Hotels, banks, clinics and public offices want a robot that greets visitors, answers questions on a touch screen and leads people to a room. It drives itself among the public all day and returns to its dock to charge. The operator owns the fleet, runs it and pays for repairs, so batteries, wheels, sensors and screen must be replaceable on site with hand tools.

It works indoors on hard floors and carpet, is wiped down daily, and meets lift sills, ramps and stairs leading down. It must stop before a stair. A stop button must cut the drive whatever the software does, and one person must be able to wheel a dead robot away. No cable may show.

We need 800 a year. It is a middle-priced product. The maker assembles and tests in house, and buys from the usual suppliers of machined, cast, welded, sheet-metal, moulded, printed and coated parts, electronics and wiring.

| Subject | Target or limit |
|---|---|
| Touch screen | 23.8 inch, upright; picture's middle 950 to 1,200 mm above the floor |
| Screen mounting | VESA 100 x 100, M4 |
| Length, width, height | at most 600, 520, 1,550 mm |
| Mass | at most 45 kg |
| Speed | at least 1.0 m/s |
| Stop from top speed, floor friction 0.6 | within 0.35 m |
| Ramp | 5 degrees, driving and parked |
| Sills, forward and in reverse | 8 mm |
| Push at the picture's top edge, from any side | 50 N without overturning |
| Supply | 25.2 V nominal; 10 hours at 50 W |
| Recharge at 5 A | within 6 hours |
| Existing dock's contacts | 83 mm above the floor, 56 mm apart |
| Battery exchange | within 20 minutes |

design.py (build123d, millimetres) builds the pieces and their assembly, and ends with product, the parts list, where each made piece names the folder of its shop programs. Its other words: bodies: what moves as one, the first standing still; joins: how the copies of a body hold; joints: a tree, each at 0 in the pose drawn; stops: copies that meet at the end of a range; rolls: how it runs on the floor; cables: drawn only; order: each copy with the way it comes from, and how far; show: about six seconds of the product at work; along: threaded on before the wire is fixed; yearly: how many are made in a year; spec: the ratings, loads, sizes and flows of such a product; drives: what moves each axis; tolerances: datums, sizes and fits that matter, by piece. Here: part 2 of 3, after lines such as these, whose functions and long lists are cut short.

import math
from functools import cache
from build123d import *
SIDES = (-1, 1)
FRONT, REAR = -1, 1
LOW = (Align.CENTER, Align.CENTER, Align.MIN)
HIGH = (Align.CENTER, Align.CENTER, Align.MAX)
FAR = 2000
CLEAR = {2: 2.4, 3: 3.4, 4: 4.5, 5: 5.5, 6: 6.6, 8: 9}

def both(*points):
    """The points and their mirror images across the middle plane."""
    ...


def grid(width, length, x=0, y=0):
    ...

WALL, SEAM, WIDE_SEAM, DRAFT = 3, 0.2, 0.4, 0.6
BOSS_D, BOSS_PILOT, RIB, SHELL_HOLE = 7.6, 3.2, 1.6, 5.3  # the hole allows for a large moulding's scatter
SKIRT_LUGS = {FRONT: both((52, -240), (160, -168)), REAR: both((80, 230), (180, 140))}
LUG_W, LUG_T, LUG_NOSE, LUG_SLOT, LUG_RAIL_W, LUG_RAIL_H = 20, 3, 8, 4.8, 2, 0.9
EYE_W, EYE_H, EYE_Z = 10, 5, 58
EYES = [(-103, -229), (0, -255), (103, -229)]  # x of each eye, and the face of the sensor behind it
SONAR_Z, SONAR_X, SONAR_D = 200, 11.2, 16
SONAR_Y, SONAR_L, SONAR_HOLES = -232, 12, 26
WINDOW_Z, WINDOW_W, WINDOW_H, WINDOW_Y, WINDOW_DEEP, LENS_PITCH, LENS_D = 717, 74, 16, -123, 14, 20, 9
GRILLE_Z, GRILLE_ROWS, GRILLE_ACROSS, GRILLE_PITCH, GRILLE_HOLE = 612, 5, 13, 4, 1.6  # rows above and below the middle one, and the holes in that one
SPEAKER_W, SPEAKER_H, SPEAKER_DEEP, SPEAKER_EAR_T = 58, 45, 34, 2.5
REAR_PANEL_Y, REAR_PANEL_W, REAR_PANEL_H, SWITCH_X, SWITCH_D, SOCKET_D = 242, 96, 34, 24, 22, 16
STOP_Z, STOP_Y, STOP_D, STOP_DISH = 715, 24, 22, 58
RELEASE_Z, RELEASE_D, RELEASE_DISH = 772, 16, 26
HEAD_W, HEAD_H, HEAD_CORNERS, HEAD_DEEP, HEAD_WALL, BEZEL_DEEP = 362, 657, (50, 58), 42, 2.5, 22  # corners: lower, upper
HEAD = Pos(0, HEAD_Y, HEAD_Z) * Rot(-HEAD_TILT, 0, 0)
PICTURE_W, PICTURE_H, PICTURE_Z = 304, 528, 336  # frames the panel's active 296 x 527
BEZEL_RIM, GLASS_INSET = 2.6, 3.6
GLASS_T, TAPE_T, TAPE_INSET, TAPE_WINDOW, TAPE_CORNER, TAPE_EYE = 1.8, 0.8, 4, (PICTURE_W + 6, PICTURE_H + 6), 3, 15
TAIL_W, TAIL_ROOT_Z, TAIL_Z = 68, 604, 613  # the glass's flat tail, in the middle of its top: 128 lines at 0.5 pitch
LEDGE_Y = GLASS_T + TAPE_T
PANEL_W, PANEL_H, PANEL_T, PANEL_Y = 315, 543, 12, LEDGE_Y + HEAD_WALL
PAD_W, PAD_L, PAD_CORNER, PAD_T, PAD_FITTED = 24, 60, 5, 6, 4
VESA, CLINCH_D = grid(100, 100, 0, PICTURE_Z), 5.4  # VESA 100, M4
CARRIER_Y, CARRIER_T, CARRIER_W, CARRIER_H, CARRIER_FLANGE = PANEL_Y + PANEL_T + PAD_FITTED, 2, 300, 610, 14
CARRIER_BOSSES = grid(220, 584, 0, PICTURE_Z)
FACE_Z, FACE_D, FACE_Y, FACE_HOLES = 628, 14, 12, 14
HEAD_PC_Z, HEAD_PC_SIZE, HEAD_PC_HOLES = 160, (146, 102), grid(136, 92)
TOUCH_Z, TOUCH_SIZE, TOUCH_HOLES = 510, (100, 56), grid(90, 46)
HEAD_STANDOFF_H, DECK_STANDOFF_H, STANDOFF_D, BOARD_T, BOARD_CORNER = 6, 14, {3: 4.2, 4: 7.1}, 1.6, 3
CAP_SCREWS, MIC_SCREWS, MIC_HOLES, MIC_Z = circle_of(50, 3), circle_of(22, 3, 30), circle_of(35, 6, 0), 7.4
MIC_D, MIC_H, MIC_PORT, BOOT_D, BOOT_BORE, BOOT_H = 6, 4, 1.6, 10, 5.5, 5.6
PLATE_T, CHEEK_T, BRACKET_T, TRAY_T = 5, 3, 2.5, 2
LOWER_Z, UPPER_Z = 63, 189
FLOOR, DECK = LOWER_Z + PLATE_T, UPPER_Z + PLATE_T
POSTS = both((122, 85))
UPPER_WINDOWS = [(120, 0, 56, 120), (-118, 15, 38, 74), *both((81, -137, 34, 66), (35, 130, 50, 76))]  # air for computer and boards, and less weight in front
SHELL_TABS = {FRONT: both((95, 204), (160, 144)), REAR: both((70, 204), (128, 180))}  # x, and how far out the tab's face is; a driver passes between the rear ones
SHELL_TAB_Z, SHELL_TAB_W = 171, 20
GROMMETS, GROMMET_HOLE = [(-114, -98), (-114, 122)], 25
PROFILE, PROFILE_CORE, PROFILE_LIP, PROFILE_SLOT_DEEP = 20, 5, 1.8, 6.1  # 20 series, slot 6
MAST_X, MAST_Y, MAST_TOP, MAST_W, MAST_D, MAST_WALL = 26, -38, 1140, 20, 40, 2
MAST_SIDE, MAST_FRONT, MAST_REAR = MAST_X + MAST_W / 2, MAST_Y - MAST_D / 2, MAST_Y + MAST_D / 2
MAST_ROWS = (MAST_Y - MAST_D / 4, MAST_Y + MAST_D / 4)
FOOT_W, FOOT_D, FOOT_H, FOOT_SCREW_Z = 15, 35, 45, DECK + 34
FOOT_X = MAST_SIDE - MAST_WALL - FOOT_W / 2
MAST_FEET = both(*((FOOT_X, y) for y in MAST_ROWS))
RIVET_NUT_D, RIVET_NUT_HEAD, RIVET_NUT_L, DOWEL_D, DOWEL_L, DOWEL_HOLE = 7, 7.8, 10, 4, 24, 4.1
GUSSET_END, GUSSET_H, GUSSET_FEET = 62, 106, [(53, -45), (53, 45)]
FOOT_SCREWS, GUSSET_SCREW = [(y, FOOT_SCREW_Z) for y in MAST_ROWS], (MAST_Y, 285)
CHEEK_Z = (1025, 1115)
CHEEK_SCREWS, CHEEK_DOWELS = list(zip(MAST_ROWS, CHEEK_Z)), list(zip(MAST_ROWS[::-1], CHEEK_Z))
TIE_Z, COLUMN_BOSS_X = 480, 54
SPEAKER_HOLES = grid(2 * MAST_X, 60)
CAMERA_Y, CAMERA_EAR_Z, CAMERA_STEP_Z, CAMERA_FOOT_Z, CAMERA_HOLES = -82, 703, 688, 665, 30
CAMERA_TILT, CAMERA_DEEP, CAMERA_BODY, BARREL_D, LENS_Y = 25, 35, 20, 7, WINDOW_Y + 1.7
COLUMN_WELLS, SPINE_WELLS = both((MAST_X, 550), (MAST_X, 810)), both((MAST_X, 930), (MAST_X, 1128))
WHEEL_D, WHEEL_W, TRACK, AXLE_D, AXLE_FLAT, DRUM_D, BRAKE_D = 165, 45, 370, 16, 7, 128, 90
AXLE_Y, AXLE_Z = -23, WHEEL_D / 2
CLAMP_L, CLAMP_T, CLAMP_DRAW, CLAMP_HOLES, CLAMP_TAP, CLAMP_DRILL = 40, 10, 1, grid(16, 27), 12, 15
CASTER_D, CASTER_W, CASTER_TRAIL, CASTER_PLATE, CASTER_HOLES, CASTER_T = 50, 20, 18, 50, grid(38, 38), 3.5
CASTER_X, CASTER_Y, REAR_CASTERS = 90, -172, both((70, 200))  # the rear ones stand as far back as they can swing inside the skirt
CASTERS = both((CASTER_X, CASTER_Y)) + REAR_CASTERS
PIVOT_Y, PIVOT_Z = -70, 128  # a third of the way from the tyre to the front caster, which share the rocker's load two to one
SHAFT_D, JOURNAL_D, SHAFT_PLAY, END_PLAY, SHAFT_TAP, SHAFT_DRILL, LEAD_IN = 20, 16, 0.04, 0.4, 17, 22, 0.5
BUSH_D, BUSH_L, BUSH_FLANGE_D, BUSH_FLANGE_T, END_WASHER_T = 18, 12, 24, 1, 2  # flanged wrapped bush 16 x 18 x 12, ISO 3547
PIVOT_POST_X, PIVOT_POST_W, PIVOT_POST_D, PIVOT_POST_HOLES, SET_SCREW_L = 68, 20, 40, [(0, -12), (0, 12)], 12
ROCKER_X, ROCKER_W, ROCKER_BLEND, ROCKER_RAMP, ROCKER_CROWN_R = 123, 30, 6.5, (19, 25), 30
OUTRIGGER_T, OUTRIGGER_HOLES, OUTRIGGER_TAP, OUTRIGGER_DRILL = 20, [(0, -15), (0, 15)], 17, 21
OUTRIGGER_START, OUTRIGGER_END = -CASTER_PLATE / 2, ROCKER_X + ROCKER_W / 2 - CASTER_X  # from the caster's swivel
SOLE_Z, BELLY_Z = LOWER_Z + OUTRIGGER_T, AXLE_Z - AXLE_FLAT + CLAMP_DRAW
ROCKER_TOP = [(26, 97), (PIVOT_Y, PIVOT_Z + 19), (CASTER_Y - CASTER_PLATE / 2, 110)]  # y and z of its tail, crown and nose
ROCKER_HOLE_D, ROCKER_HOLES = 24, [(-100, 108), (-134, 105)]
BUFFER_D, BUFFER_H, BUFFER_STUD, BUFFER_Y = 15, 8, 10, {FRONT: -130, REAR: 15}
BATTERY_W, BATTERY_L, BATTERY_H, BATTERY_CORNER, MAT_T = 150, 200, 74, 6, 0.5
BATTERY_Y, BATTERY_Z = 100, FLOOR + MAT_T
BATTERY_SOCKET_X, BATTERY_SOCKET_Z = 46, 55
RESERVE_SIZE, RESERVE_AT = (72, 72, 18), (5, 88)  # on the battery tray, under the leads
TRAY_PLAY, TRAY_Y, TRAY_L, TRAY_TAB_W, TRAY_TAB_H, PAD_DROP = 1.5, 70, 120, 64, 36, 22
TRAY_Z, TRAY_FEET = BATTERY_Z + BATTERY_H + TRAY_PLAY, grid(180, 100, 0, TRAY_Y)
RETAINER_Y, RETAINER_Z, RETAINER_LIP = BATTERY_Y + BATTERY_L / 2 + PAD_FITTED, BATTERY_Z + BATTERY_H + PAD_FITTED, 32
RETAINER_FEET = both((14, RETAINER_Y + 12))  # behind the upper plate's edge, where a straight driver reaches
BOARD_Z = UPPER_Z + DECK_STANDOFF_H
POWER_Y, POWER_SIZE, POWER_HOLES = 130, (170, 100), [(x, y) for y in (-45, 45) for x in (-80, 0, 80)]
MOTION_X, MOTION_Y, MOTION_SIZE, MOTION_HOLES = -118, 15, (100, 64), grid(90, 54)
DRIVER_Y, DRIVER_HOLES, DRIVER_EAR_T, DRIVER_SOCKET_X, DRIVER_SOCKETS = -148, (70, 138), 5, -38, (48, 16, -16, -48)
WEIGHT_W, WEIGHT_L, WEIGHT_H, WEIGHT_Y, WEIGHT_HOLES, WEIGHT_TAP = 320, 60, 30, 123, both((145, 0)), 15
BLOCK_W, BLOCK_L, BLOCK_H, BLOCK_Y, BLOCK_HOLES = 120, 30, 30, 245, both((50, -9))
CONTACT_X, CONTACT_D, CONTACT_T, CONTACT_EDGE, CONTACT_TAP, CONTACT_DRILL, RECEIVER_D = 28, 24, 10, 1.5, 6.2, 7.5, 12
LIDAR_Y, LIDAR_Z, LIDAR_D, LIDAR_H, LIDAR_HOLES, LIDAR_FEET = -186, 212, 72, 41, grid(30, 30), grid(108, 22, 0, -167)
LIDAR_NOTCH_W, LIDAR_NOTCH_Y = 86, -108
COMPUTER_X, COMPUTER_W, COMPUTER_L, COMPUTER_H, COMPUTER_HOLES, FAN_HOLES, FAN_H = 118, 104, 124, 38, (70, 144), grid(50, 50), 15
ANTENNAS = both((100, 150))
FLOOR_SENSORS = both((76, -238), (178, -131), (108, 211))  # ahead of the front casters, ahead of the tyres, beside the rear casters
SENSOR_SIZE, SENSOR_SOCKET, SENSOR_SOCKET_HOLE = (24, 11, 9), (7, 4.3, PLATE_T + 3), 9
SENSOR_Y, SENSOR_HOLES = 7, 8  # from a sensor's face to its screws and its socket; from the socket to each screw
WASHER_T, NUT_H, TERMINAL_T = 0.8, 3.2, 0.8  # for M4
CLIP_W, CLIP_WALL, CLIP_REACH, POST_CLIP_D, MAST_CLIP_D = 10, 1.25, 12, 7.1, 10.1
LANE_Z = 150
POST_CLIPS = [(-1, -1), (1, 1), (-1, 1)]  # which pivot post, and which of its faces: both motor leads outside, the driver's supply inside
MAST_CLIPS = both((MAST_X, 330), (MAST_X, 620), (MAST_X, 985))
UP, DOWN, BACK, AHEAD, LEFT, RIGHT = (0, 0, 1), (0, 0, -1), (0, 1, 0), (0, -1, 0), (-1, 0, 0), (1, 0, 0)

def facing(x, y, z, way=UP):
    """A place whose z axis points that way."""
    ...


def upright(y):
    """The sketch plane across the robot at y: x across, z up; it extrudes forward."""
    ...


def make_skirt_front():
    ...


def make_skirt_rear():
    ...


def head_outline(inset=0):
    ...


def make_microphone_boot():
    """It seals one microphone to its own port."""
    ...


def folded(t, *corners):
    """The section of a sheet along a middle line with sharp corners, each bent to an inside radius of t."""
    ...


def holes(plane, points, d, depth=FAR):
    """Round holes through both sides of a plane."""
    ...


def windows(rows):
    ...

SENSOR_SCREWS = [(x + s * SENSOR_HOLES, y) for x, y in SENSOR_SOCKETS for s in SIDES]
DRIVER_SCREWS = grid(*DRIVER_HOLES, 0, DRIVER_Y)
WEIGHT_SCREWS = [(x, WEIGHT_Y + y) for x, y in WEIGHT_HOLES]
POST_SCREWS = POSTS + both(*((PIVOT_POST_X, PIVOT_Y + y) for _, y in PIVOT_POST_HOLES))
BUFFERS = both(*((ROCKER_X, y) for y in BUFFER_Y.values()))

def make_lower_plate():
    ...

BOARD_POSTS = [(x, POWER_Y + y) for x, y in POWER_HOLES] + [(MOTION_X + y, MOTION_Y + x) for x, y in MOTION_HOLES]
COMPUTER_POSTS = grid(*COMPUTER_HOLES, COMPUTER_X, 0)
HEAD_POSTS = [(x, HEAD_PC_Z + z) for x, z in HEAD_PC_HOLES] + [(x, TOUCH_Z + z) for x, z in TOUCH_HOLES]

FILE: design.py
def make_upper_plate():
    """It carries the mast and the boards; eight tabs, bent down, carry the base shells."""
    t, half, drop = PLATE_T, SHELL_TAB_W / 2, SHELL_TAB_Z - UPPER_Z
    quarters = {}
    for side, (_, (inner_x, inner_y), _, (outer_x, outer_y)) in SHELL_TABS.items():
        quarters[side] = [(inner_x + half, side * (inner_y - 3 * t)), (inner_x + half + 14, side * (outer_y - 3 * t)), (outer_x + half, side * (outer_y - 3 * t))]
    right = [*quarters[FRONT], (quarters[FRONT][-1][0], 100), *quarters[REAR][::-1]]
    drilled = {4: LIDAR_FEET, 5: both(*GUSSET_FEET), 6: ANTENNAS, STANDOFF_D[3]: BOARD_POSTS, STANDOFF_D[4]: COMPUTER_POSTS}
    with BuildPart() as plate:
        with BuildSketch():
            Polygon(*right, *((-x, y) for x, y in right[::-1]), align=None)
            with Locations(*POST_SCREWS, *MAST_FEET):
                Circle(CLEAR[6] / 2, mode=Mode.SUBTRACT)
            with Locations(GROMMETS):
                Circle(GROMMET_HOLE / 2, mode=Mode.SUBTRACT)
            with Locations((0, LIDAR_NOTCH_Y)):  # the lidar comes in from below
                RectangleRounded(LIDAR_NOTCH_W, 100, 10, align=(Align.CENTER, Align.MAX), mode=Mode.SUBTRACT)
            add(windows(UPPER_WINDOWS), mode=Mode.SUBTRACT)
        extrude(amount=t)
        for side, tabs in SHELL_TABS.items():
            for x, y in tabs:
                with BuildSketch(Plane.YZ.offset(x)):
                    add(folded(t, (side * (y - 4 * t), t / 2), (side * (y - t / 2), t / 2), (side * (y - t / 2), drop - half)))
                extrude(amount=half, both=True)
                add(holes(upright(side * y), [(x, drop)], SHELL_HOLE if side == FRONT else 4, 2 * t), mode=Mode.SUBTRACT)
        for d, points in drilled.items():
            add(holes(Plane.XY, points, d), mode=Mode.SUBTRACT)
    return plate.part


def make_axle_clamp():
    """It lies in the axle's flat, and so takes the torque of motor and brake and keeps the axle in."""
    with BuildPart() as clamp:
        Box(ROCKER_W, CLAMP_L, CLAMP_T, align=LOW)
        add(holes(Plane.XY, CLAMP_HOLES, CLEAR[5]), mode=Mode.SUBTRACT)
    return clamp.part


def make_battery_tray():
    """A hat that stays on the lower plate. The battery slides into it from the rear, up to the pad on its front tab."""
    t, foot = TRAY_T, FLOOR - TRAY_Z + TRAY_T / 2
    x, y, tip = BATTERY_W / 2 + TRAY_PLAY + t / 2, BATTERY_Y - BATTERY_L / 2 - PAD_FITTED - t / 2, TRAY_FEET[1][0] + 8
    with BuildPart() as tray:
        with BuildSketch(upright(TRAY_Y)):
            add(folded(t, (-tip, foot), (-x, foot), (-x, t / 2), (x, t / 2), (x, foot), (tip, foot)))
        extrude(amount=TRAY_L / 2, both=True)
        with BuildSketch(Plane.YZ):
            add(folded(t, (y, -TRAY_TAB_H), (y, t / 2), (TRAY_Y, t / 2)))
        extrude(amount=TRAY_TAB_W / 2, both=True)
        add(holes(Plane.XY, TRAY_FEET, CLEAR[4]), mode=Mode.SUBTRACT)
    return tray.part


def make_battery_retainer():
    """It shuts the tray: one pad presses the battery forward, the other down."""
    t, y, top = BRACKET_T, RETAINER_Y + BRACKET_T / 2, RETAINER_Z - FLOOR + BRACKET_T / 2
    with BuildPart() as retainer:
        with BuildSketch(Plane.YZ):
            add(folded(t, (RETAINER_Y - RETAINER_LIP, top), (y, top), (y, t / 2), (RETAINER_FEET[0][1] + 8, t / 2)))
        extrude(amount=TRAY_TAB_W / 2, both=True)
        add(holes(Plane.XY, RETAINER_FEET, CLEAR[4]), mode=Mode.SUBTRACT)
    return retainer.part


def make_battery_mat():
    """Self-adhesive insulating sheet: the battery slides on it, over the tips of the casters' screws."""
    with BuildPart() as mat:
        with BuildSketch():
            RectangleRounded(BATTERY_W, BATTERY_L, BATTERY_CORNER)
        extrude(amount=MAT_T)
    return mat.part


def make_foam_pad():
    with BuildPart() as pad:
        with BuildSketch():
            RectangleRounded(PAD_W, PAD_L, PAD_CORNER)
        extrude(amount=PAD_T)
    return pad.part


def make_lidar_bracket():
    """A hat whose brim is screwed under the upper plate."""
    t, top = BRACKET_T, LIDAR_Z - UPPER_Z
    x, tip, rear = 38, LIDAR_FEET[1][0] + 8, LIDAR_FEET[2][1] + 8
    with BuildPart() as bracket:
        with BuildSketch(upright(rear)):
            add(folded(t, (-tip, -t / 2), (-x, -t / 2), (-x, top - t / 2), (x, top - t / 2), (x, -t / 2), (tip, -t / 2)))
        extrude(amount=rear - LIDAR_Y + 24)
        add(holes(Plane.XY, LIDAR_FEET, CLEAR[4]), mode=Mode.SUBTRACT)
        add(holes(Plane.XY, [(u, LIDAR_Y + v) for u, v in LIDAR_HOLES], CLEAR[3]), mode=Mode.SUBTRACT)
    return bracket.part


def make_gusset_right():
    t, start = BRACKET_T, MAST_FRONT - 2
    with BuildPart() as gusset:
        with BuildSketch(Plane.XZ):
            add(folded(t, (MAST_SIDE + t / 2, GUSSET_H), (MAST_SIDE + t / 2, t / 2), (GUSSET_FEET[0][0] + 9, t / 2)))
        extrude(amount=100, both=True)
        with BuildSketch(Plane.YZ) as outline:
            Polygon((start, 0), (GUSSET_END, 0), (GUSSET_END, 18), (MAST_REAR, GUSSET_H), (start, GUSSET_H), align=None)
            fillet(outline.vertices().filter_by(lambda v: v.Y > 1), 5)
        extrude(amount=100, mode=Mode.INTERSECT)
        add(holes(Plane.XY, GUSSET_FEET, CLEAR[5]), mode=Mode.SUBTRACT)
        add(holes(Plane.YZ, [(y, z - DECK) for y, z in (*FOOT_SCREWS, GUSSET_SCREW)], CLEAR[5]), mode=Mode.SUBTRACT)
    return gusset.part


def make_gusset_left():
    with BuildPart() as gusset:
        add(make_gusset_right())
        mirror(about=Plane.YZ, mode=Mode.REPLACE)
    return gusset.part


def in_head(y, z):
    """A place on the robot's middle plane, as the head's frame has it."""
    point = (HEAD.inverse() * Pos(0, y, z)).position
    return point.Y, point.Z


def make_cheek_right():
    """It joins the mast's side to the VESA nuts, and gives the head its lean. Two dowels place it; the head hangs in its open slot while the screws go in."""
    t, face = CHEEK_T, CARRIER_Y + CARRIER_T
    low, high = PICTURE_Z - 66, PICTURE_Z + 66
    rear = [in_head(MAST_REAR, z) for z in (CHEEK_Z[0] - 14, CHEEK_Z[1] + 14)]
    with BuildPart() as cheek:
        with BuildSketch():
            add(folded(t, (MAST_SIDE + t / 2, 200), (MAST_SIDE + t / 2, face + t / 2), (VESA[1][0] + 10, face + t / 2)))
        extrude(amount=HEAD_H)
        with BuildSketch(Plane.YZ) as outline:
            Polygon((face, low), (HEAD_DEEP + 3, low), *rear, (HEAD_DEEP + 3, high), (face, high), align=None)
            fillet(outline.vertices().filter_by(lambda v: v.X > face + 1), 5)
        extrude(amount=100, mode=Mode.INTERSECT)
        with BuildSketch(upright(face)):
            with Locations(VESA[1]):
                Circle(CLEAR[4] / 2)
            with Locations((VESA[3][0], high)):
                SlotCenterToCenter(2 * (high - VESA[3][1] + CLEAR[4] / 2 - 2), CLEAR[4], rotation=90)
        extrude(amount=-t, mode=Mode.SUBTRACT)
        for points, d in ((CHEEK_SCREWS, CLEAR[5]), (CHEEK_DOWELS, DOWEL_HOLE)):
            add(holes(Plane.YZ, [in_head(y, z) for y, z in points], d), mode=Mode.SUBTRACT)
    return cheek.part


def make_cheek_left():
    with BuildPart() as cheek:
        add(make_cheek_right())
        mirror(about=Plane.YZ, mode=Mode.REPLACE)
    return cheek.part


def make_mast_tie():
    """It ties the two tubes together, and carries the column's front."""
    with BuildPart() as tie:
        with BuildSketch():
            RectangleRounded(2 * COLUMN_BOSS_X + 16, 26, 5)
            with Locations(both((MAST_X, 0))):
                Circle(CLEAR[5] / 2, mode=Mode.SUBTRACT)
            with Locations(both((COLUMN_BOSS_X, 0))):
                Circle(CLEAR[4] / 2, mode=Mode.SUBTRACT)
        extrude(amount=BRACKET_T)
    return tie.part


CAMERA = facing(0, LENS_Y, WINDOW_Z, AHEAD) * Rot(CAMERA_TILT, 0, 0) * Pos(0, 0, -CAMERA_DEEP)  # the middle of its back


def make_camera_bracket():
    """A step forward from the mast for the column's front. Its top leans over, and aims the depth camera at the floor."""
    t, half = BRACKET_T, COLUMN_BOSS_X + 8
    low, step = CAMERA_FOOT_Z - 12 - WINDOW_Z, CAMERA_STEP_Z - WINDOW_Z
    seat = Plane(Pos(0, 0, -WINDOW_Z) * CAMERA)
    top = seat.from_local_coords((0, 12, -t / 2))
    knee = top.Z - (CAMERA_Y + t / 2 - top.Y) / math.tan(math.radians(CAMERA_TILT))
    with BuildPart() as bracket:
        with BuildSketch(Plane.YZ):
            add(folded(t, (MAST_FRONT - t / 2, low), (MAST_FRONT - t / 2, step), (CAMERA_Y + t / 2, step), (CAMERA_Y + t / 2, knee), (top.Y, top.Z)))
        extrude(amount=half, both=True)
        fillet(bracket.edges().filter_by(lambda e: abs(e.length - t) < 0.01 and not low + 0.01 < e.center().Z < top.Z - 0.01), 4)
        add(holes(upright(MAST_FRONT), both((MAST_X, CAMERA_FOOT_Z - WINDOW_Z)), CLEAR[5], 2 * t), mode=Mode.SUBTRACT)
        add(holes(upright(CAMERA_Y), both((COLUMN_BOSS_X, CAMERA_EAR_Z - WINDOW_Z)), CLEAR[4], 2 * t), mode=Mode.SUBTRACT)
        with BuildSketch(seat):
            RectangleRounded(16, 10, 2)  # the camera's plug passes here
            with Locations(both((CAMERA_HOLES, 0))):
                Circle(CLEAR[3] / 2)
        extrude(amount=-t, mode=Mode.SUBTRACT)
    return bracket.part


def make_screen_carrier():
    """The head's chassis: it has the VESA nuts, and its pads press the panel's rim against the bezel."""
    t, x = CARRIER_T, CARRIER_W / 2 - CARRIER_T / 2
    with BuildPart() as carrier:
        with BuildSketch(Plane.XY.offset(PICTURE_Z)):
            add(folded(t, (-x, CARRIER_FLANGE), (-x, t / 2), (x, t / 2), (x, CARRIER_FLANGE)))
        extrude(amount=CARRIER_H / 2, both=True)
        with BuildSketch(Plane.XZ):
            with Locations(both((98, HEAD_PC_Z), (98, TOUCH_Z))):
                RectangleRounded(36, 130, 10)
            with Locations((0, FACE_Z - 8)):  # for the camera's and the glass's leads
                RectangleRounded(TAIL_W + 16, 24, 6)
            with Locations((0, 432)):  # for the panel's lead
                RectangleRounded(60, 24, 6)
        extrude(amount=-t, mode=Mode.SUBTRACT)
        add(holes(Plane.XZ, VESA, CLINCH_D) + holes(Plane.XZ, CARRIER_BOSSES, SHELL_HOLE), mode=Mode.SUBTRACT)
        add(holes(Plane.XZ, HEAD_POSTS, STANDOFF_D[3]), mode=Mode.SUBTRACT)
    return carrier.part


# ---------------------------------------------------------------- Profiles, sawn and machined pieces


def profile_section():
    """Square slotted profile."""
    half = PROFILE / 2
    lip, floor = half - PROFILE_LIP, half - PROFILE_SLOT_DEEP
    slot = [(half + 1, 3.1), (lip, 3.1), (lip, 5.5), (6.7, 5.5), (floor, 2.7)]
    with BuildSketch() as face:
        RectangleRounded(PROFILE, PROFILE, 1.5)
        with PolarLocations(0, 4):
            Polygon(*slot, *((u, -v) for u, v in slot[::-1]), align=None, mode=Mode.SUBTRACT)
        Circle(PROFILE_CORE / 2, mode=Mode.SUBTRACT)
    return face.sketch


POST_L, MAST_L, PROFILE_TAP = UPPER_Z - FLOOR, MAST_TOP - DECK, 15


def make_post():
    with BuildPart() as post:
        extrude(profile_section(), amount=POST_L)
        with Locations((0, 0, 0), (0, 0, POST_L - PROFILE_TAP)):
            Cylinder(3, PROFILE_TAP, align=LOW, mode=Mode.SUBTRACT)
    return post.part


FRONT_NUT_Z = [TIE_Z, *(GRILLE_Z + z for _, z in SPEAKER_HOLES[::2]), CAMERA_FOOT_Z]
REAR_NUT_Z = [z for _, z in (COLUMN_WELLS + SPINE_WELLS + MAST_CLIPS)[::2]]
SIDE_NUTS = [GUSSET_SCREW, *CHEEK_SCREWS]


def in_mast(points, s):
    """Places on the side face s of a tube that stands about its own axis."""
    return [facing(s * MAST_W / 2, y - MAST_Y, z - DECK, (s, 0, 0)) for y, z in points]


def mast_nut_seats():
    """Both side faces are drilled, so that one tube serves on the left and on the right."""
    ends = [facing(0, side * MAST_D / 2, z - DECK, (0, side, 0)) for side, heights in ((FRONT, FRONT_NUT_Z), (REAR, REAR_NUT_Z)) for z in heights]
    return ends + in_mast(SIDE_NUTS, -1) + in_mast(SIDE_NUTS, 1)

def make_mast_tube():
    """One jig drills every hole, and so places head, camera and shells."""
    with BuildPart() as mast:
        with BuildSketch():
            Rectangle(MAST_W, MAST_D)
            Rectangle(MAST_W - 2 * MAST_WALL, MAST_D - 2 * MAST_WALL, mode=Mode.SUBTRACT)
        extrude(amount=MAST_L)
        with Locations(mast_nut_seats()):
            CounterSinkHole(RIVET_NUT_D / 2, RIVET_NUT_HEAD / 2, 2 * MAST_WALL, 90)
        for points, d in ((FOOT_SCREWS, CLEAR[5]), (CHEEK_DOWELS, DOWEL_D)):
            with Locations(in_mast(points, 1)):
                Hole(d / 2, MAST_W)
    return mast.part


def make_mast_foot():
    """It stands inside a tube, screwed down to the upper plate; the gusset's screws draw the tube against it."""
    with BuildPart() as foot:
        Box(FOOT_W, FOOT_D, FOOT_H, align=LOW)
        with Locations([(0, y - MAST_Y) for y in MAST_ROWS]):
            Cylinder(3, PROFILE_TAP, align=LOW, mode=Mode.SUBTRACT)
            Cylinder(2.5, PROFILE_TAP + 4, align=LOW, mode=Mode.SUBTRACT)
        add(holes(Plane.YZ, [(y - MAST_Y, z - DECK) for y, z in FOOT_SCREWS], 5), mode=Mode.SUBTRACT)
    return foot.part


def make_pivot_post():
    """It stands between both plates and holds the rockers' shaft by a set screw."""
    shaft_z = PIVOT_Z - FLOOR
    with BuildPart() as post:
        Box(PIVOT_POST_W, PIVOT_POST_D, POST_L, align=LOW)
        with Locations([facing(x, y, z, way) for x, y in PIVOT_POST_HOLES for z, way in ((0, DOWN), (POST_L, UP))]):
            Hole(3, PROFILE_TAP)
            Hole(2.5, PROFILE_TAP + 4)
        with Locations(facing(PIVOT_POST_W / 2, 0, shaft_z, RIGHT)):
            CounterSinkHole(SHAFT_D / 2, SHAFT_D / 2 + LEAD_IN, PIVOT_POST_W, 90)
        with Locations(facing(0, -PIVOT_POST_D / 2, shaft_z, AHEAD)):
            Hole(3, PIVOT_POST_D / 2)
        add(holes(Plane.YZ, [(0, LANE_Z + CLIP_REACH - FLOOR)], 5), mode=Mode.SUBTRACT)
    return post.part


def in_rocker(*points):
    """Places (y, z) of the robot, from the pivot."""
    return [(y - PIVOT_Y, z - PIVOT_Z) for y, z in points]


ROCKER_BORES = list(zip(in_rocker((PIVOT_Y, PIVOT_Z), (AXLE_Y, AXLE_Z)), (BUSH_D, AXLE_D)))
CLAMP_SCREWS = [(x, *in_rocker((AXLE_Y + y, BELLY_Z))[0]) for x, y in CLAMP_HOLES]
OUTRIGGER_SCREWS = [(x, *in_rocker((CASTER_Y + y, SOLE_Z))[0]) for x, y in OUTRIGGER_HOLES]


def rocker_outline():
    """From the side: a flat sole with a belly under the axle, and a crown over the pivot."""
    belly = [(AXLE_Y + s * reach, z) for s in SIDES for reach, z in list(zip(ROCKER_RAMP, (BELLY_Z, SOLE_Z)))[::s]]
    ends = in_rocker(ROCKER_TOP[0], ROCKER_TOP[-1], (ROCKER_TOP[-1][0], SOLE_Z), (ROCKER_TOP[0][0], SOLE_Z))
    with BuildSketch() as outline:
        Polygon(ends[2], *in_rocker(*belly), ends[3], *in_rocker(*ROCKER_TOP), align=None)
        for corners, radius in ((ends, 2), (in_rocker(*belly), ROCKER_BLEND), (in_rocker(ROCKER_TOP[1]), ROCKER_CROWN_R)):
            fillet([outline.vertices().sort_by_distance((*corner, 0))[0] for corner in corners], radius)
    return outline.sketch


def make_rocker():
    """It carries a drive wheel and a front caster, and keeps their shares of the load over sills and ramps."""
    half = ROCKER_W / 2
    with BuildPart() as rocker:
        with BuildSketch(Plane.YZ):
            add(rocker_outline())
            with Locations(in_rocker(*ROCKER_HOLES)):
                Circle(ROCKER_HOLE_D / 2, mode=Mode.SUBTRACT)
        extrude(amount=half, both=True)
        for (y, z), d in ROCKER_BORES:
            with Locations([facing(s * half, y, z, (s, 0, 0)) for s in SIDES]):
                CounterSinkHole(d / 2, d / 2 + LEAD_IN, ROCKER_W, 90)
        with Locations([facing(*at, DOWN) for at in CLAMP_SCREWS]):
            Hole(2.5, CLAMP_TAP)
            Hole(2.1, CLAMP_DRILL)
        with Locations([facing(*at, DOWN) for at in OUTRIGGER_SCREWS]):
            Hole(3, OUTRIGGER_TAP)
            Hole(2.5, OUTRIGGER_DRILL)
    return rocker.part


def make_outrigger():
    """It reaches in from a rocker's nose to the front caster."""
    with BuildPart() as outrigger:
        with Locations((OUTRIGGER_START, 0)):
            Box(OUTRIGGER_END - OUTRIGGER_START, CASTER_PLATE, OUTRIGGER_T, align=(Align.MIN, Align.CENTER, Align.MIN))
        with Locations([facing(x, y, 0, DOWN) for x, y in CASTER_HOLES]):
            Hole(2.5, CLAMP_TAP)
            Hole(2.1, CLAMP_DRILL)
        add(holes(Plane.XY, [(ROCKER_X - CASTER_X + x, y) for x, y in OUTRIGGER_HOLES], CLEAR[6]), mode=Mode.SUBTRACT)
    return outrigger.part


def turned(*points):
    """A body of revolution about z from the (radius, z) corners of its section."""
    with BuildPart() as body:
        with BuildSketch(Plane.XZ):
            Polygon(*points, align=None)
        revolve(axis=Axis.Z)
    return body.part


JOURNAL_L = ROCKER_W + 2 * BUSH_FLANGE_T + END_PLAY
SHAFT_END = ROCKER_X + JOURNAL_L / 2


def make_pivot_shaft():
    """Both rockers turn on it, so that the wheels stand parallel."""
    r, journal, shoulder_z, c = (SHAFT_D - SHAFT_PLAY) / 2, (JOURNAL_D - SHAFT_PLAY) / 2, SHAFT_END - JOURNAL_L, LEAD_IN
    half = [(r, shoulder_z), (journal, shoulder_z), (journal, SHAFT_END - c), (journal - c, SHAFT_END), (0, SHAFT_END)]
    with BuildPart() as shaft:
        add(turned(*((x, -z) for x, z in half[::-1]), *half))
        with Locations([facing(0, 0, s * SHAFT_END, (0, 0, s)) for s in SIDES]):
            Hole(4, SHAFT_TAP)
            Hole(3.4, SHAFT_DRILL)
    return shaft.part


def tube(outer, inner, length):
    with BuildPart() as body:
        with BuildSketch():
            Circle(outer / 2)
            Circle(inner / 2, mode=Mode.SUBTRACT)
        extrude(amount=length)
    return body.part


def make_balance_weight():
    """It hangs under the lower plate and sets off the head, which stands high and ahead of the mast."""
    with BuildPart() as weight:
        Box(WEIGHT_W, WEIGHT_L, WEIGHT_H, align=HIGH)
        with Locations(WEIGHT_HOLES):
            Hole(3, WEIGHT_TAP)
            Hole(2.5, WEIGHT_TAP + 4)
    return weight.part


def make_contact_block():
    with BuildPart() as block:
        Box(BLOCK_W, BLOCK_L, BLOCK_H)
        add(holes(Plane.XY, BLOCK_HOLES, CLEAR[4]), mode=Mode.SUBTRACT)
        add(holes(Plane.XZ, both((CONTACT_X, 0)), CLEAR[4]) + holes(Plane.XZ, [(0, 0)], RECEIVER_D), mode=Mode.SUBTRACT)
    return block.part


def make_charging_contact():
    r = CONTACT_D / 2
    with BuildPart() as contact:
        Cylinder(r, CONTACT_T, align=LOW)
        chamfer(contact.edges().sort_by(Axis.Z)[-1], CONTACT_EDGE)
        Cylinder(2, CONTACT_TAP, align=LOW, mode=Mode.SUBTRACT)
        Cylinder(1.65, CONTACT_DRILL, align=LOW, mode=Mode.SUBTRACT)
    return contact.part


def circuit_board(size, pattern, hole=3.2):
    with BuildPart() as board:
        with BuildSketch():
            RectangleRounded(*size, BOARD_CORNER)
            with Locations(pattern):
                Circle(hole / 2, mode=Mode.SUBTRACT)
        extrude(amount=BOARD_T)
    return board.part


def make_power_board():
    return circuit_board(POWER_SIZE, POWER_HOLES)


def make_motion_board():
    return circuit_board(MOTION_SIZE, MOTION_HOLES)


# ---------------------------------------------------------------- Bought units

AXLE_SHOULDER = ROCKER_X + ROCKER_W / 2 - TRACK / 2  # along the wheel's axis, from its middle
AXLE_END = AXLE_SHOULDER - ROCKER_W - 4


def make_hub_stator():
    r = AXLE_D / 2 - 0.02
    with BuildPart() as stator:
        add(turned((4.5, AXLE_END), (r - 0.5, AXLE_END), (r, AXLE_END + 0.5), (r, AXLE_SHOULDER), (10, AXLE_SHOULDER), (10, -24), (8.47, -24), (8.47, -9.9), (11, -9.9), (11, -2), (38, -2), (38, -12.5),
                   (56, -12.5), (56, 12.5), (38, 12.5), (38, 2), (11, 2), (11, 9.9), (8.47, 9.9), (8.47, 19.5), (0, 19.5), (0, -4), (4.5, -4)))
        with Locations((0, -AXLE_FLAT - 2, AXLE_SHOULDER)):
            Box(AXLE_D + 4, 4, ROCKER_W + 0.5, align=HIGH, mode=Mode.SUBTRACT)
        with PolarLocations(49.5, 27):  # the slots for the winding
            Box(14, 3, 30, mode=Mode.SUBTRACT)
    return stator.part


def make_hub_encoder():
    with BuildPart() as encoder:
        with Locations((0, 0, 2)):
            add(tube(60, 22.2, BOARD_T))
        with Locations((20, 0, 2 + BOARD_T)):
            Box(10, 12, 4, align=LOW)
    return encoder.part


def make_hub_drum():
    r, w = DRUM_D / 2, WHEEL_W / 2
    return turned((0, w), (r, w), (r, 3 - w), (59.5, 3 - w), (59.5, -13), (56.6, -13), (56.6, 13), (59.5, 13), (59.5, w - 3), (22, w - 3), (22, 10), (17.5, 10), (17.5, 20), (0, 20))


def make_hub_cover():
    r, w = DRUM_D / 2, WHEEL_W / 2
    return turned((11, -w), (r, -w), (r, 3 - w), (22, 3 - w), (22, -10), (17.5, -10), (17.5, -20), (11, -20))


def make_hub_brake():
    """Magnet, springs and pressure plate; it stands on the axle."""
    return turned((10, -42), (BRAKE_D / 2 - 2, -42), (BRAKE_D / 2, -40), (BRAKE_D / 2, -25), (10, -25))


def make_hub_brake_disc():
    return tube(BRAKE_D - 6, 24, 2.2)


def make_hub_bearing():  # 6003
    return tube(35, 17, 10)


def make_tyre():
    with BuildPart() as tyre:
        Cylinder(WHEEL_D / 2, WHEEL_W)
        fillet(tyre.edges().filter_by(GeomType.CIRCLE), 10)
        Cylinder(DRUM_D / 2, WHEEL_W, mode=Mode.SUBTRACT)
        with Locations((0, 0, -7), (0, 0, 7)):
            Torus(WHEEL_D / 2, 1.5, mode=Mode.SUBTRACT)
    return tyre.part


CASTER_RACE_Z = 56


def make_caster_plate():
    with BuildPart() as plate:
        with BuildSketch(Plane.XY.offset(LOWER_Z)):
            RectangleRounded(CASTER_PLATE, CASTER_PLATE, 5)
            with Locations(CASTER_HOLES):
                Circle(CLEAR[5] / 2, mode=Mode.SUBTRACT)
        extrude(amount=-CASTER_T)
        add(turned((0, LOWER_Z), (18, LOWER_Z), (18, CASTER_RACE_Z + 0.05), (5, CASTER_RACE_Z + 0.05), (5, CASTER_RACE_Z - 3.05), (8, CASTER_RACE_Z - 3.05), (8, CASTER_RACE_Z - 4.5), (0, CASTER_RACE_Z - 4.5)))
    return plate.part


def make_caster_fork():
    axle, top = (CASTER_TRAIL, CASTER_D / 2), CASTER_RACE_Z
    with BuildPart() as fork:
        with BuildSketch(Plane.YZ) as leg:
            Polygon((-12, top), (-12, top - 6), (axle[0] - 5, axle[1] - 7), (axle[0] + 7, axle[1] - 7), (axle[0] + 7, axle[1] + 8), (12, top), align=None)
            fillet(leg.vertices().filter_by(lambda v: v.Y < axle[1]), 5)
        extrude(amount=CASTER_W / 2 + 2.5, both=True)
        Box(CASTER_W + 0.6, FAR, FAR, mode=Mode.SUBTRACT)
        with Locations((0, 0, top - 3)):
            add(tube(36, 10.1, 3))
        add(holes(Plane.YZ, [axle], 6, CASTER_W / 2 + 3.5))
    return fork.part


def make_caster_wheel():
    with BuildPart() as wheel:
        Cylinder(CASTER_D / 2, CASTER_W)
        fillet(wheel.edges().filter_by(GeomType.CIRCLE), 4)
        Cylinder(3.03, CASTER_W, mode=Mode.SUBTRACT)
    return wheel.part


def make_pivot_bush():
    """Its flange lies on z = 0."""
    r, bore, flange, t = BUSH_D / 2 + 0.02, JOURNAL_D / 2, BUSH_FLANGE_D / 2, BUSH_FLANGE_T
    return turned((bore, t - BUSH_L), (r - 0.3, t - BUSH_L), (r, t + 0.6 - BUSH_L), (r, 0), (flange, 0), (flange, t), (bore + LEAD_IN, t), (bore, t - LEAD_IN))


def make_buffer():
    return turned((0, -BUFFER_STUD), (2, -BUFFER_STUD), (2, 0), (BUFFER_D / 2, 0), (BUFFER_D / 2, BUFFER_H), (0, BUFFER_H))


def unit(width, length, height, corner=3, ears=None, ear_holes=(), hole=CLEAR[4], ear_t=2):
    """The case of a bought unit, on a foot plate with its holes."""
    with BuildPart() as case:
        with BuildSketch():
            RectangleRounded(width, length, corner)
        extrude(amount=height)
        if ears:
            with BuildSketch():
                RectangleRounded(*ears, 3)
                with Locations(ear_holes):
                    Circle(hole / 2, mode=Mode.SUBTRACT)
            extrude(amount=ear_t)
    return case.part


def make_battery():
    with BuildPart() as battery:
        add(unit(BATTERY_W, BATTERY_L, BATTERY_H, BATTERY_CORNER))
        with Locations((BATTERY_SOCKET_X, BATTERY_L / 2 + 4, BATTERY_SOCKET_Z)):  # XT60 socket
            Box(16, 8, 9)
    return battery.part


def make_reserve_battery():
    """It opens the brakes when the main battery is dead."""
    return unit(*RESERVE_SIZE)


def make_motor_driver():
    with BuildPart() as driver:
        add(unit(97, 126, 31, ears=(90, 150), ear_holes=grid(*DRIVER_HOLES), hole=4, ear_t=DRIVER_EAR_T))
        with Locations([(DRIVER_SOCKET_X, y, 31) for y in DRIVER_SOCKETS]):  # keyed sockets
            Box(10, 24, 6, align=LOW)
        with Locations((10, 0, 31)):
            with GridLocations(0, 8, 1, 14):
                Box(66, 4, 6, align=HIGH, mode=Mode.SUBTRACT)
    return driver.part


def make_navigation_computer():
    with BuildPart() as computer:
        add(unit(COMPUTER_W, COMPUTER_L, COMPUTER_H, ears=(90, 154), ear_holes=grid(*COMPUTER_HOLES)))
        with Locations([(0, y, COMPUTER_H) for y in (-53, -45, -37, -16, -8, 0, 8, 16, 37, 45, 53)]):
            Box(COMPUTER_W, 4, 10, align=HIGH, mode=Mode.SUBTRACT)
        with Locations([(x, COMPUTER_L / 2 + 2, 18) for x in (-18, 0, 18)]):  # sockets
            Box(14, 4, 20)
        with Locations(both((40, COMPUTER_L / 2 + 2, 22))):
            Box(14, 4, 12)
        add(holes(Plane.XY.offset(COMPUTER_H), FAN_HOLES, 4, 8), mode=Mode.SUBTRACT)
    return computer.part


def make_fan():
    with BuildPart() as fan:
        add(unit(60, 60, FAN_H, 4))
        add(holes(Plane.XY, [(0, 0)], 57) + holes(Plane.XY, FAN_HOLES, CLEAR[4]), mode=Mode.SUBTRACT)
        Cylinder(12, FAN_H - 1, align=LOW)
        for turn in (0, 90):
            Box(58, 3, 2, rotation=(0, 0, turn), align=LOW)
        with Locations((0, 0, 8)):
            with PolarLocations(19, 7):
                Box(16, 12, 1, rotation=(35, 0, 0))
    return fan.part


def make_speaker():
    with BuildPart() as speaker:
        add(unit(SPEAKER_W, SPEAKER_H, SPEAKER_DEEP, 6, ears=(68, 74), ear_holes=SPEAKER_HOLES, hole=CLEAR[5], ear_t=SPEAKER_EAR_T))
        with Locations((0, 0, SPEAKER_DEEP)):
            Cone(6, 19, 5, align=HIGH, mode=Mode.SUBTRACT)
    return speaker.part


def make_ultrasonic_sensor():
    with BuildPart() as sensor:
        add(circuit_board((2 * SONAR_HOLES + 8, 20), both((SONAR_HOLES, 0)), CLEAR[2]))
        with Locations(both((SONAR_X, 0, BOARD_T))):
            Cylinder(SONAR_D / 2, SONAR_L, align=LOW)
        with Locations(both((SONAR_X, 0, BOARD_T + SONAR_L))):
            Hole(SONAR_D / 2 - 1.5, 1)
        Box(12, 6, 6, align=HIGH)  # socket
    return sensor.part


def make_antenna():
    return turned((0, -PLATE_T - 2), (3, -PLATE_T - 2), (3, 0), (10, 0), (10, 8), (5, 14), (4, 70), (0, 72))


def make_lidar():
    with BuildPart() as lidar:
        Cylinder(LIDAR_D / 2, LIDAR_H, align=LOW)
        fillet(lidar.edges().sort_by(Axis.Z)[-1], 8)
        with Locations((0, 0, 26)):
            Torus(LIDAR_D / 2, 0.6, mode=Mode.SUBTRACT)
        add(holes(Plane.XY, LIDAR_HOLES, 3, 7), mode=Mode.SUBTRACT)
    return lidar.part


def infrared_sensor(lens):
    """Its keyed three-way socket stands in a hole of the lower plate, and takes the loom's plug from above."""
    width, length, height = SENSOR_SOCKET
    with BuildPart() as sensor:
        with Locations((0, 1, 0)):
            Box(*SENSOR_SIZE, align=(Align.CENTER, Align.MIN, Align.MAX))
        with Locations((0, SENSOR_Y, 0)):
            Box(*SENSOR_SOCKET, align=LOW)
        with Locations((0, SENSOR_Y, height)):
            Box(width - 1, length - 1, 4, align=HIGH, mode=Mode.SUBTRACT)
            Box(2, length, 3, align=(Align.CENTER, Align.MIN, Align.MAX), mode=Mode.SUBTRACT)
        with Locations([facing(s * SENSOR_HOLES, SENSOR_Y, -SENSOR_SIZE[2], DOWN) for s in SIDES]):
            CounterBoreHole(CLEAR[3] / 2, 3, SENSOR_SIZE[2] - 3)
        with Locations(lens):
            Cylinder(3, 1, align=LOW)
    return sensor.part


def make_range_sensor():
    return infrared_sensor(facing(0, 1, EYE_Z - LOWER_Z, AHEAD))


def make_floor_sensor():
    """It looks straight down, for a step."""
    return infrared_sensor(facing(0, SENSOR_Y, -SENSOR_SIZE[2], DOWN))


def make_dock_receiver():
    return turned((0, 3), (6, 3), (8, 1), (8, 0), (RECEIVER_D / 2, 0), (RECEIVER_D / 2, -BLOCK_L), (0, -BLOCK_L))


def make_depth_camera():
    with BuildPart() as camera:
        with BuildSketch():
            SlotOverall(80, 22)
        extrude(amount=CAMERA_BODY)
        with GridLocations(LENS_PITCH, 0, 3, 1):
            Cylinder(BARREL_D / 2, CAMERA_DEEP, align=LOW)
        add(holes(Plane.XY, both((CAMERA_HOLES, 0)), 3, 7), mode=Mode.SUBTRACT)
    return camera.part


def make_face_camera():
    with BuildPart() as camera:
        with BuildSketch(upright(FACE_Y)):
            RectangleRounded(2 * FACE_HOLES + 8, 22, 2)
            with Locations(both((FACE_HOLES, 0))):
                Circle(CLEAR[2] / 2, mode=Mode.SUBTRACT)
        extrude(amount=-BOARD_T)
        with Locations(facing(0, FACE_Y, 0, AHEAD)):
            Cylinder(FACE_D / 2 - 0.2, FACE_Y - LEDGE_Y, align=LOW)
        with Locations(facing(0, LEDGE_Y, 0, BACK)):
            Cone(4, 2, 2, align=LOW, mode=Mode.SUBTRACT)
    return camera.part


def make_touch_glass():
    """One pane over the whole face; its border hides the sensor's tracks and the tape."""
    with BuildPart() as glass:
        with BuildSketch(upright(GLASS_T)):
            add(head_outline(GLASS_INSET))
        extrude(amount=GLASS_T)
    return glass.part


def make_display_panel():
    with BuildPart() as panel:
        with BuildSketch(upright(PANEL_Y)):
            with Locations((0, PICTURE_Z)):
                Rectangle(PANEL_W, PANEL_H)
        extrude(amount=-PANEL_T)
    return panel.part


def make_head_computer():
    with BuildPart() as board:
        add(circuit_board(HEAD_PC_SIZE, HEAD_PC_HOLES))
        with Locations((0, 0, BOARD_T)):
            Box(50, 40, 10, align=LOW)
            with GridLocations(22, 76, 5, 2):
                Box(15, 12, 7, align=LOW)
    return board.part


def make_panel_driver():
    with BuildPart() as board:
        add(circuit_board(TOUCH_SIZE, TOUCH_HOLES))
        with Locations((0, 0, BOARD_T)):
            Box(18, 18, 3, align=LOW)
            with Locations([(x, 20) for x in (-30, 0, 30)]):
                Box(18, 7, 6, align=LOW)
            with Locations((0, -20)):  # the socket for the glass's tail
                Box(TAIL_W + 4, 7, 3, align=LOW)
    return board.part


def make_microphone_array():
    with BuildPart() as board:
        Cylinder(40, BOARD_T, align=LOW)
        add(holes(Plane.XY, MIC_SCREWS, CLEAR[2]), mode=Mode.SUBTRACT)
        with Locations([(x, y, BOARD_T) for x, y in MIC_HOLES]):
            Cylinder(MIC_D / 2, MIC_H, align=LOW)
        Box(12, 8, 4, align=HIGH)
    return board.part


def make_stop_button():  # for a 22 mm hole
    r = STOP_D / 2
    return turned((0, 28), (14, 27), (20, 24), (20, 17), (10, 14), (10, 8), (15, 8), (15, 0), (r, 0), (r, -14), (r - 1, -14), (r - 1, -34), (0, -34))


def make_release_button():  # for a 16 mm hole
    r = RELEASE_D / 2
    return turned((0, 3), (6, 3), (6, 2), (8, 2), (9, 0), (r, 0), (r, -12), (r - 1, -12), (r - 1, -24), (0, -24))


def make_main_switch():  # for a 22 mm hole
    r = SWITCH_D / 2
    return turned((0, 4), (9, 4), (9, 3), (12, 3), (13, 0), (r, 0), (r, -14), (r - 1, -14), (r - 1, -30), (0, -30))


def make_charge_socket():  # for a 16 mm hole
    r = SOCKET_D / 2
    return turned((0, -6), (6, -6), (6, 6), (8, 6), (8, 2), (10, 2), (10, 0), (r, 0), (r, -12), (6, -12), (6, -18), (0, -18))


def make_grommet():
    r, bore = GROMMET_HOLE / 2, GROMMET_HOLE / 2 - 1.5
    return turned((bore, -2), (r + 2, -2), (r + 2, 0), (r, 0), (r, PLATE_T), (r + 2, PLATE_T), (r + 2, PLATE_T + 2), (bore, PLATE_T + 2))


def cable_clip(bore):
    """A P-clip: its screw stands at the origin, and the cables run along y."""
    r = bore / 2 + CLIP_WALL
    with BuildPart() as clip:
        with BuildSketch(Plane.XZ):
            Polygon((-6, 0), (CLIP_REACH, 0), (CLIP_REACH, 2 * CLIP_WALL), (-6, 2 * CLIP_WALL), align=None)
            with Locations((CLIP_REACH, r)):
                Circle(r)
                Circle(bore / 2, mode=Mode.SUBTRACT)
        extrude(amount=CLIP_W / 2, both=True)
        add(holes(Plane.XY, [(0, 0)], CLEAR[5]), mode=Mode.SUBTRACT)
    return clip.part


def make_post_clip():
    return cable_clip(POST_CLIP_D)


def make_mast_clip():
    return cable_clip(MAST_CLIP_D)


def make_ring_terminal():
    with BuildPart() as terminal:
        with BuildSketch():
            Circle(4)
            Rectangle(3, 9, align=(Align.CENTER, Align.MIN))
            Circle(2.15, mode=Mode.SUBTRACT)
        extrude(amount=TERMINAL_T)
        with Locations(facing(0, 6, 2, BACK)):
            Cylinder(2.3, 9, align=LOW)
    return terminal.part


def make_rivet_nut():
    """As it goes in, with its small countersunk head on z = 0."""
    r, head = RIVET_NUT_D / 2, RIVET_NUT_HEAD / 2
    return turned((2.8, 0), (head, 0), (r, r - head), (r, -RIVET_NUT_L), (2.5, -RIVET_NUT_L), (2.5, -4), (2.8, -4))


def make_dowel():
    with BuildPart() as dowel:
        Cylinder(DOWEL_D / 2, DOWEL_L, align=LOW)
        chamfer(dowel.edges().filter_by(GeomType.CIRCLE), 0.4)
    return dowel.part


def make_clinch_nut():  # M4
    return turned((2, -0.9), (CLINCH_D / 2, -0.9), (CLINCH_D / 2, 0), (3.95, 0), (3.95, 2), (2, 2))


SCREW_HEADS = {"ISO4762": {3: (5.5, 3), 4: (7, 4), 5: (8.5, 5), 6: (10, 6)}, "ISO7380": {4: (7.6, 2.2), 5: (9.5, 2.75), 8: (14, 4.4)}, "ISO7045": {4: (8, 3.1)}, "TAPPING": {2.2: (4.2, 1.8), 2.9: (5.5, 2.4), 3.9: (7.4, 3.2)}}


@cache
def screw(kind, d, length):
    across, high = SCREW_HEADS[kind][d]
    with BuildPart() as part:
        Cylinder(across / 2, high, align=LOW)
        fillet(part.edges().sort_by(Axis.Z)[-1], high * (0.1 if kind == "ISO4762" else 0.6))
        Cylinder(d / 2, length, align=HIGH)
        with BuildSketch(Plane.XY.offset(high)):
            RegularPolygon(0.33 * d, 6, major_radius=False)
        extrude(amount=-0.55 * high, mode=Mode.SUBTRACT)
    return part.part


def set_screw(d, length):
    with BuildPart() as part:
        Cylinder(d / 2, length, align=HIGH)
        with BuildSketch():
            RegularPolygon(d / 4, 6, major_radius=False)
        extrude(amount=-d / 2, mode=Mode.SUBTRACT)
    return part.part


@cache
def nut(d, across, high):
    with BuildPart() as part:
        with BuildSketch():
            RegularPolygon(across / 2, 6, major_radius=False)
            Circle(d / 2, mode=Mode.SUBTRACT)
        extrude(amount=high)
    return part.part


# ---------------------------------------------------------------- Assembly

if __name__ == "__main__":
    hubs = [Plane((s * TRACK / 2, AXLE_Y, AXLE_Z), x_dir=(0, s, 0), z_dir=(s, 0, 0)).location for s in SIDES]
    clamp_z = AXLE_Z - AXLE_FLAT - CLAMP_T
    block = Pos(0, BLOCK_Y, FLOOR + BLOCK_H / 2)
    head_board_y = CARRIER_Y + HEAD_STANDOFF_H
    on_face = lambda x, y, z, way: Plane((x, y, z), x_dir=Vector(UP).cross(Vector(way)), z_dir=way).location
    on_sides = lambda points: [on_face(s * MAST_SIDE, y, z, (s, 0, 0)) for s in SIDES for y, z in points]
    on_front = lambda heights: [on_face(s * MAST_X, MAST_FRONT, z, AHEAD) for z in heights for s in SIDES]
    on_rear = lambda points: [on_face(x, MAST_REAR, z, BACK) for x, z in points]
    rivet_nuts = on_front(FRONT_NUT_Z) + on_rear(COLUMN_WELLS + SPINE_WELLS + MAST_CLIPS) + on_sides(SIDE_NUTS)
    mast_clip_seats = [place * Rot(0, 0, 180 * (place.position.X < 0)) for place in on_rear(MAST_CLIPS)]
    post_clip_seats = [on_face(s * PIVOT_POST_X + face * PIVOT_POST_W / 2, PIVOT_Y, LANE_Z + CLIP_REACH, (face, 0, 0)) for s, face in POST_CLIPS]
    on_pivot = lambda x, s: facing(x, PIVOT_Y, PIVOT_Z, (s, 0, 0))
    outriggers = [Pos(s * CASTER_X, CASTER_Y, LOWER_Z) * Rot(0, 0, 90 - 90 * s) for s in SIDES]
    caster_screws = [facing(x + u, y + v, LOWER_Z - CASTER_T, DOWN) for x, y in CASTERS for u, v in CASTER_HOLES]
    battery_pads = [
        facing(0, BATTERY_Y - BATTERY_L / 2 - PAD_FITTED, TRAY_Z - PAD_DROP, BACK),
        facing(0, RETAINER_Y, BATTERY_Z + BATTERY_H / 2, AHEAD),
        facing(0, RETAINER_Y - RETAINER_LIP + PAD_W / 2 + 1, RETAINER_Z, DOWN),
    ]
    studs = [block * facing(s * CONTACT_X, -BLOCK_L / 2, 0, AHEAD) for s in SIDES]
    lug_t = LUG_T + LUG_NOSE * math.tan(math.radians(DRAFT))
    lugs = [facing(x, y, LOWER_Z - lug_t, DOWN) for x, y in SKIRT_LUGS[FRONT]] + [facing(x, y, FLOOR + lug_t) for x, y in SKIRT_LUGS[REAR]]

    stator, encoder, drum, hub_cover, hub_bearing, tyre = make_hub_stator(), make_hub_encoder(), make_hub_drum(), make_hub_cover(), make_hub_bearing(), make_tyre()

    brake, brake_disc, rocker, outrigger, clamp = make_hub_brake(), make_hub_brake_disc(), make_rocker(), make_outrigger(), make_axle_clamp()
    pivot_post, bush, buffer, end_washer, shaft_screw = make_pivot_post(), make_pivot_bush(), make_buffer(), tube(24, 8.4, END_WASHER_T), set_screw(6, SET_SCREW_L)
    caster_plate, caster_fork, caster_wheel = make_caster_plate(), make_caster_fork(), make_caster_wheel()
    post, mast, foot, rivet_nut, clinch_nut, grommet = make_post(), make_mast_tube(), make_mast_foot(), make_rivet_nut(), make_clinch_nut(), make_grommet()
    board_standoff, computer_standoff, head_standoff = (tube(STANDOFF_D[d], d, high) for d, high in ((3, DECK_STANDOFF_H), (4, DECK_STANDOFF_H), (3, HEAD_STANDOFF_H)))
    sensor, floor_sensor, contact, antenna, boot, dowel = make_range_sensor(), make_floor_sensor(), make_charging_contact(), make_antenna(), make_microphone_boot(), make_dowel()
    pad, post_clip, mast_clip, terminal, washer = make_foam_pad(), make_post_clip(), make_mast_clip(), make_ring_terminal(), tube(9, 4.3, WASHER_T)

    assembly = Compound(children=[
        Pos(0, 0, LOWER_Z) * make_lower_plate(),  # Lower plate-1
        *[Pos(x, y) * caster_plate for x, y in CASTERS],  # Caster plate
        *[Pos(x, y) * caster_fork for x, y in CASTERS],  # Caster fork
        *[facing(x, y + CASTER_TRAIL, CASTER_D / 2, (1, 0, 0)) * caster_wheel for x, y in CASTERS],  # Caster wheel
        *[place * screw("ISO7380", 5, 12) for place in caster_screws[:8]],  # Front caster screw, thread lock
        *[place * screw("ISO7380", 5, 8) for place in caster_screws[8:]],  # Rear caster screw, thread lock
        *[Pos(x, y, LOWER_Z) * sensor for x, y in EYES],  # Range sensor
        *[Pos(x, y, LOWER_Z) * floor_sensor for x, y in FLOOR_SENSORS],  # Floor sensor
        *[facing(x, y, LOWER_Z - 3, DOWN) * screw("ISO4762", 3, 8) for x, y in SENSOR_SCREWS],  # Sensor screw
        *[place * stator for place in hubs],  # Hub motor stator
        *[place * encoder for place in hubs],  # Hub motor encoder
        *[place * Pos(0, 0, z) * hub_bearing for place in hubs for z in (-20, 10)],  # Hub motor bearing
        *[place * drum for place in hubs],  # Hub motor rotor
        *[place * hub_cover for place in hubs],  # Hub motor cover
        *[place * brake for place in hubs],  # Hub motor brake
        *[place * Pos(0, 0, -WHEEL_W / 2 - 2.2) * brake_disc for place in hubs],  # Hub motor brake disc
        *[place * tyre for place in hubs],  # Tyre
        *[Pos(s * ROCKER_X, PIVOT_Y, PIVOT_Z) * rocker for s in SIDES],  # Rocker
        *[on_pivot(s * ROCKER_X + face * ROCKER_W / 2, face) * bush for s in SIDES for face in SIDES],  # Pivot bush
        *[Pos(s * ROCKER_X, AXLE_Y, clamp_z) * clamp for s in SIDES],  # Axle clamp
        *[facing(s * ROCKER_X + u, AXLE_Y + v, clamp_z, DOWN) * screw("ISO4762", 5, 20) for s in SIDES for u, v in CLAMP_HOLES],  # Clamp screw, thread lock
        *[place * outrigger for place in outriggers],  # Outrigger
        *[facing(s * ROCKER_X + u, CASTER_Y + v, LOWER_Z, DOWN) * screw("ISO4762", 6, 35) for s in SIDES for u, v in OUTRIGGER_HOLES],  # Outrigger screw, thread lock
        on_pivot(0, 1) * make_pivot_shaft(),  # Pivot shaft-1
        *[on_pivot(s * SHAFT_END, s) * end_washer for s in SIDES],  # Pivot washer
        *[on_pivot(s * (SHAFT_END + END_WASHER_T), s) * screw("ISO7380", 8, 16) for s in SIDES],  # Pivot screw, thread lock
        *[Pos(s * PIVOT_POST_X, PIVOT_Y, FLOOR) * pivot_post for s in SIDES],  # Pivot post
        *[facing(s * PIVOT_POST_X, PIVOT_Y - (SHAFT_D - SHAFT_PLAY) / 2 - SET_SCREW_L, PIVOT_Z, AHEAD) * shaft_screw for s in SIDES],  # Shaft set screw, thread lock
        *[Pos(x, y, FLOOR) * buffer for x, y in BUFFERS],  # Buffer
        *[Pos(x, y, FLOOR) * post for x, y in POSTS],  # Post
        *[facing(x, y, z, way) * screw("ISO4762", 6, 16) for z, way in ((LOWER_Z, DOWN), (DECK, UP)) for x, y in POST_SCREWS],  # Post screw, thread lock
        Pos(0, DRIVER_Y, FLOOR) * make_motor_driver(),  # Motor driver-1
        *[facing(x, y, LOWER_Z, DOWN) * screw("ISO7380", 4, 10) for x, y in DRIVER_SCREWS],  # Driver screw, thread lock
        Pos(0, WEIGHT_Y, LOWER_Z) * make_balance_weight(),  # Balance weight-1
        *[Pos(x, y, FLOOR) * screw("ISO4762", 6, 16) for x, y in WEIGHT_SCREWS],  # Weight screw, thread lock
        Pos(0, BATTERY_Y, FLOOR) * make_battery_mat(),  # Battery mat-1
        Pos(0, BATTERY_Y, BATTERY_Z) * make_battery(),  # Battery-1
        *[place * Rot(0, 0, 90) * pad for place in battery_pads],  # Battery pad
        Pos(0, 0, TRAY_Z) * make_battery_tray(),  # Battery tray-1
        Pos(*RESERVE_AT, TRAY_Z + TRAY_T) * make_reserve_battery(),  # Reserve battery-1
        *[Pos(x, y, FLOOR + TRAY_T) * screw("ISO7380", 4, 6) for x, y in TRAY_FEET],  # Tray screw, thread lock
        Pos(0, 0, FLOOR) * make_battery_retainer(),  # Battery retainer-1
        *[Pos(x, y, FLOOR + BRACKET_T) * screw("ISO7380", 4, 8) for x, y in RETAINER_FEET],  # Retainer screw
        *[Pos(x, y, UPPER_Z) * board_standoff for x, y in BOARD_POSTS],  # Board standoff
        Pos(0, POWER_Y, BOARD_Z) * Rot(0, 0, 180) * make_power_board(),  # Power board-1
        Pos(MOTION_X, MOTION_Y, BOARD_Z) * Rot(0, 0, 90) * make_motion_board(),  # Motion board-1
        *[Pos(x, y, BOARD_Z + BOARD_T) * screw("ISO4762", 3, 6) for x, y in BOARD_POSTS],  # Board screw
        make_skirt_front(),  # Skirt front-1
        make_skirt_rear(),  # Skirt rear-1
        *[place * washer for place in lugs],  # Skirt washer
        *[place * Pos(0, 0, WASHER_T) * screw("ISO7380", 4, 10) for place in lugs],  # Skirt screw
        block * make_contact_block(),  # Contact block-1
        *[block * facing(s * CONTACT_X, BLOCK_L / 2, 0, BACK) * contact for s in SIDES],  # Charging contact
        *[place * washer for place in studs],  # Contact washer
        *[place * Pos(0, 0, WASHER_T) * nut(4, 7, NUT_H) for place in studs],  # Contact nut
        *[place * Pos(0, 0, WASHER_T + NUT_H) * terminal for place in studs],  # Ring terminal
        *[place * Pos(0, 0, WASHER_T + NUT_H + TERMINAL_T) * screw("ISO7045", 4, 40) for place in studs],  # Contact screw
        block * facing(0, BLOCK_L / 2, 0, BACK) * make_dock_receiver(),  # Dock receiver-1
        *[block * Pos(x, y, BLOCK_H / 2) * screw("ISO4762", 4, 35) for x, y in BLOCK_HOLES],  # Block screw
        Pos(0, 0, UPPER_Z) * make_upper_plate(),  # Upper plate-1
        *[Pos(x, y, UPPER_Z) * grommet for x, y in GROMMETS],  # Grommet
        *[Pos(s * FOOT_X, MAST_Y, DECK) * foot for s in SIDES],  # Mast foot
        *[facing(x, y, UPPER_Z, DOWN) * screw("ISO4762", 6, 16) for x, y in MAST_FEET],  # Foot screw, thread lock
        *[Pos(s * MAST_X, MAST_Y, DECK) * mast for s in SIDES],  # Mast tube
        *[place * rivet_nut for place in rivet_nuts],  # Rivet nut
        *[place * Pos(0, 0, -MAST_W) * dowel for place in on_sides(CHEEK_DOWELS)],  # Cheek dowel
        *[place * Rot(0, 0, -90) * post_clip for place in post_clip_seats],  # Post clip
        *[place * Pos(0, 0, 2 * CLIP_WALL) * screw("ISO7380", 5, 8) for place in post_clip_seats],  # Post clip screw
        *[place * mast_clip for place in mast_clip_seats],  # Mast clip
        *[place * Pos(0, 0, 2 * CLIP_WALL) * screw("ISO7380", 5, 12) for place in mast_clip_seats],  # Mast clip screw
        *[place * Pos(0, 0, BRACKET_T) * screw("ISO7380", 5, 16) for place in on_sides(FOOT_SCREWS)],  # Mast screw, thread lock
        *[place * Pos(0, 0, BRACKET_T) * screw("ISO7380", 5, 12) for place in on_sides([GUSSET_SCREW]) + on_front([TIE_Z, CAMERA_FOOT_Z])],  # Bracket screw, thread lock
        *[place * Pos(0, 0, CHEEK_T) * screw("ISO7380", 5, 12) for place in on_sides(CHEEK_SCREWS)],  # Cheek screw, thread lock
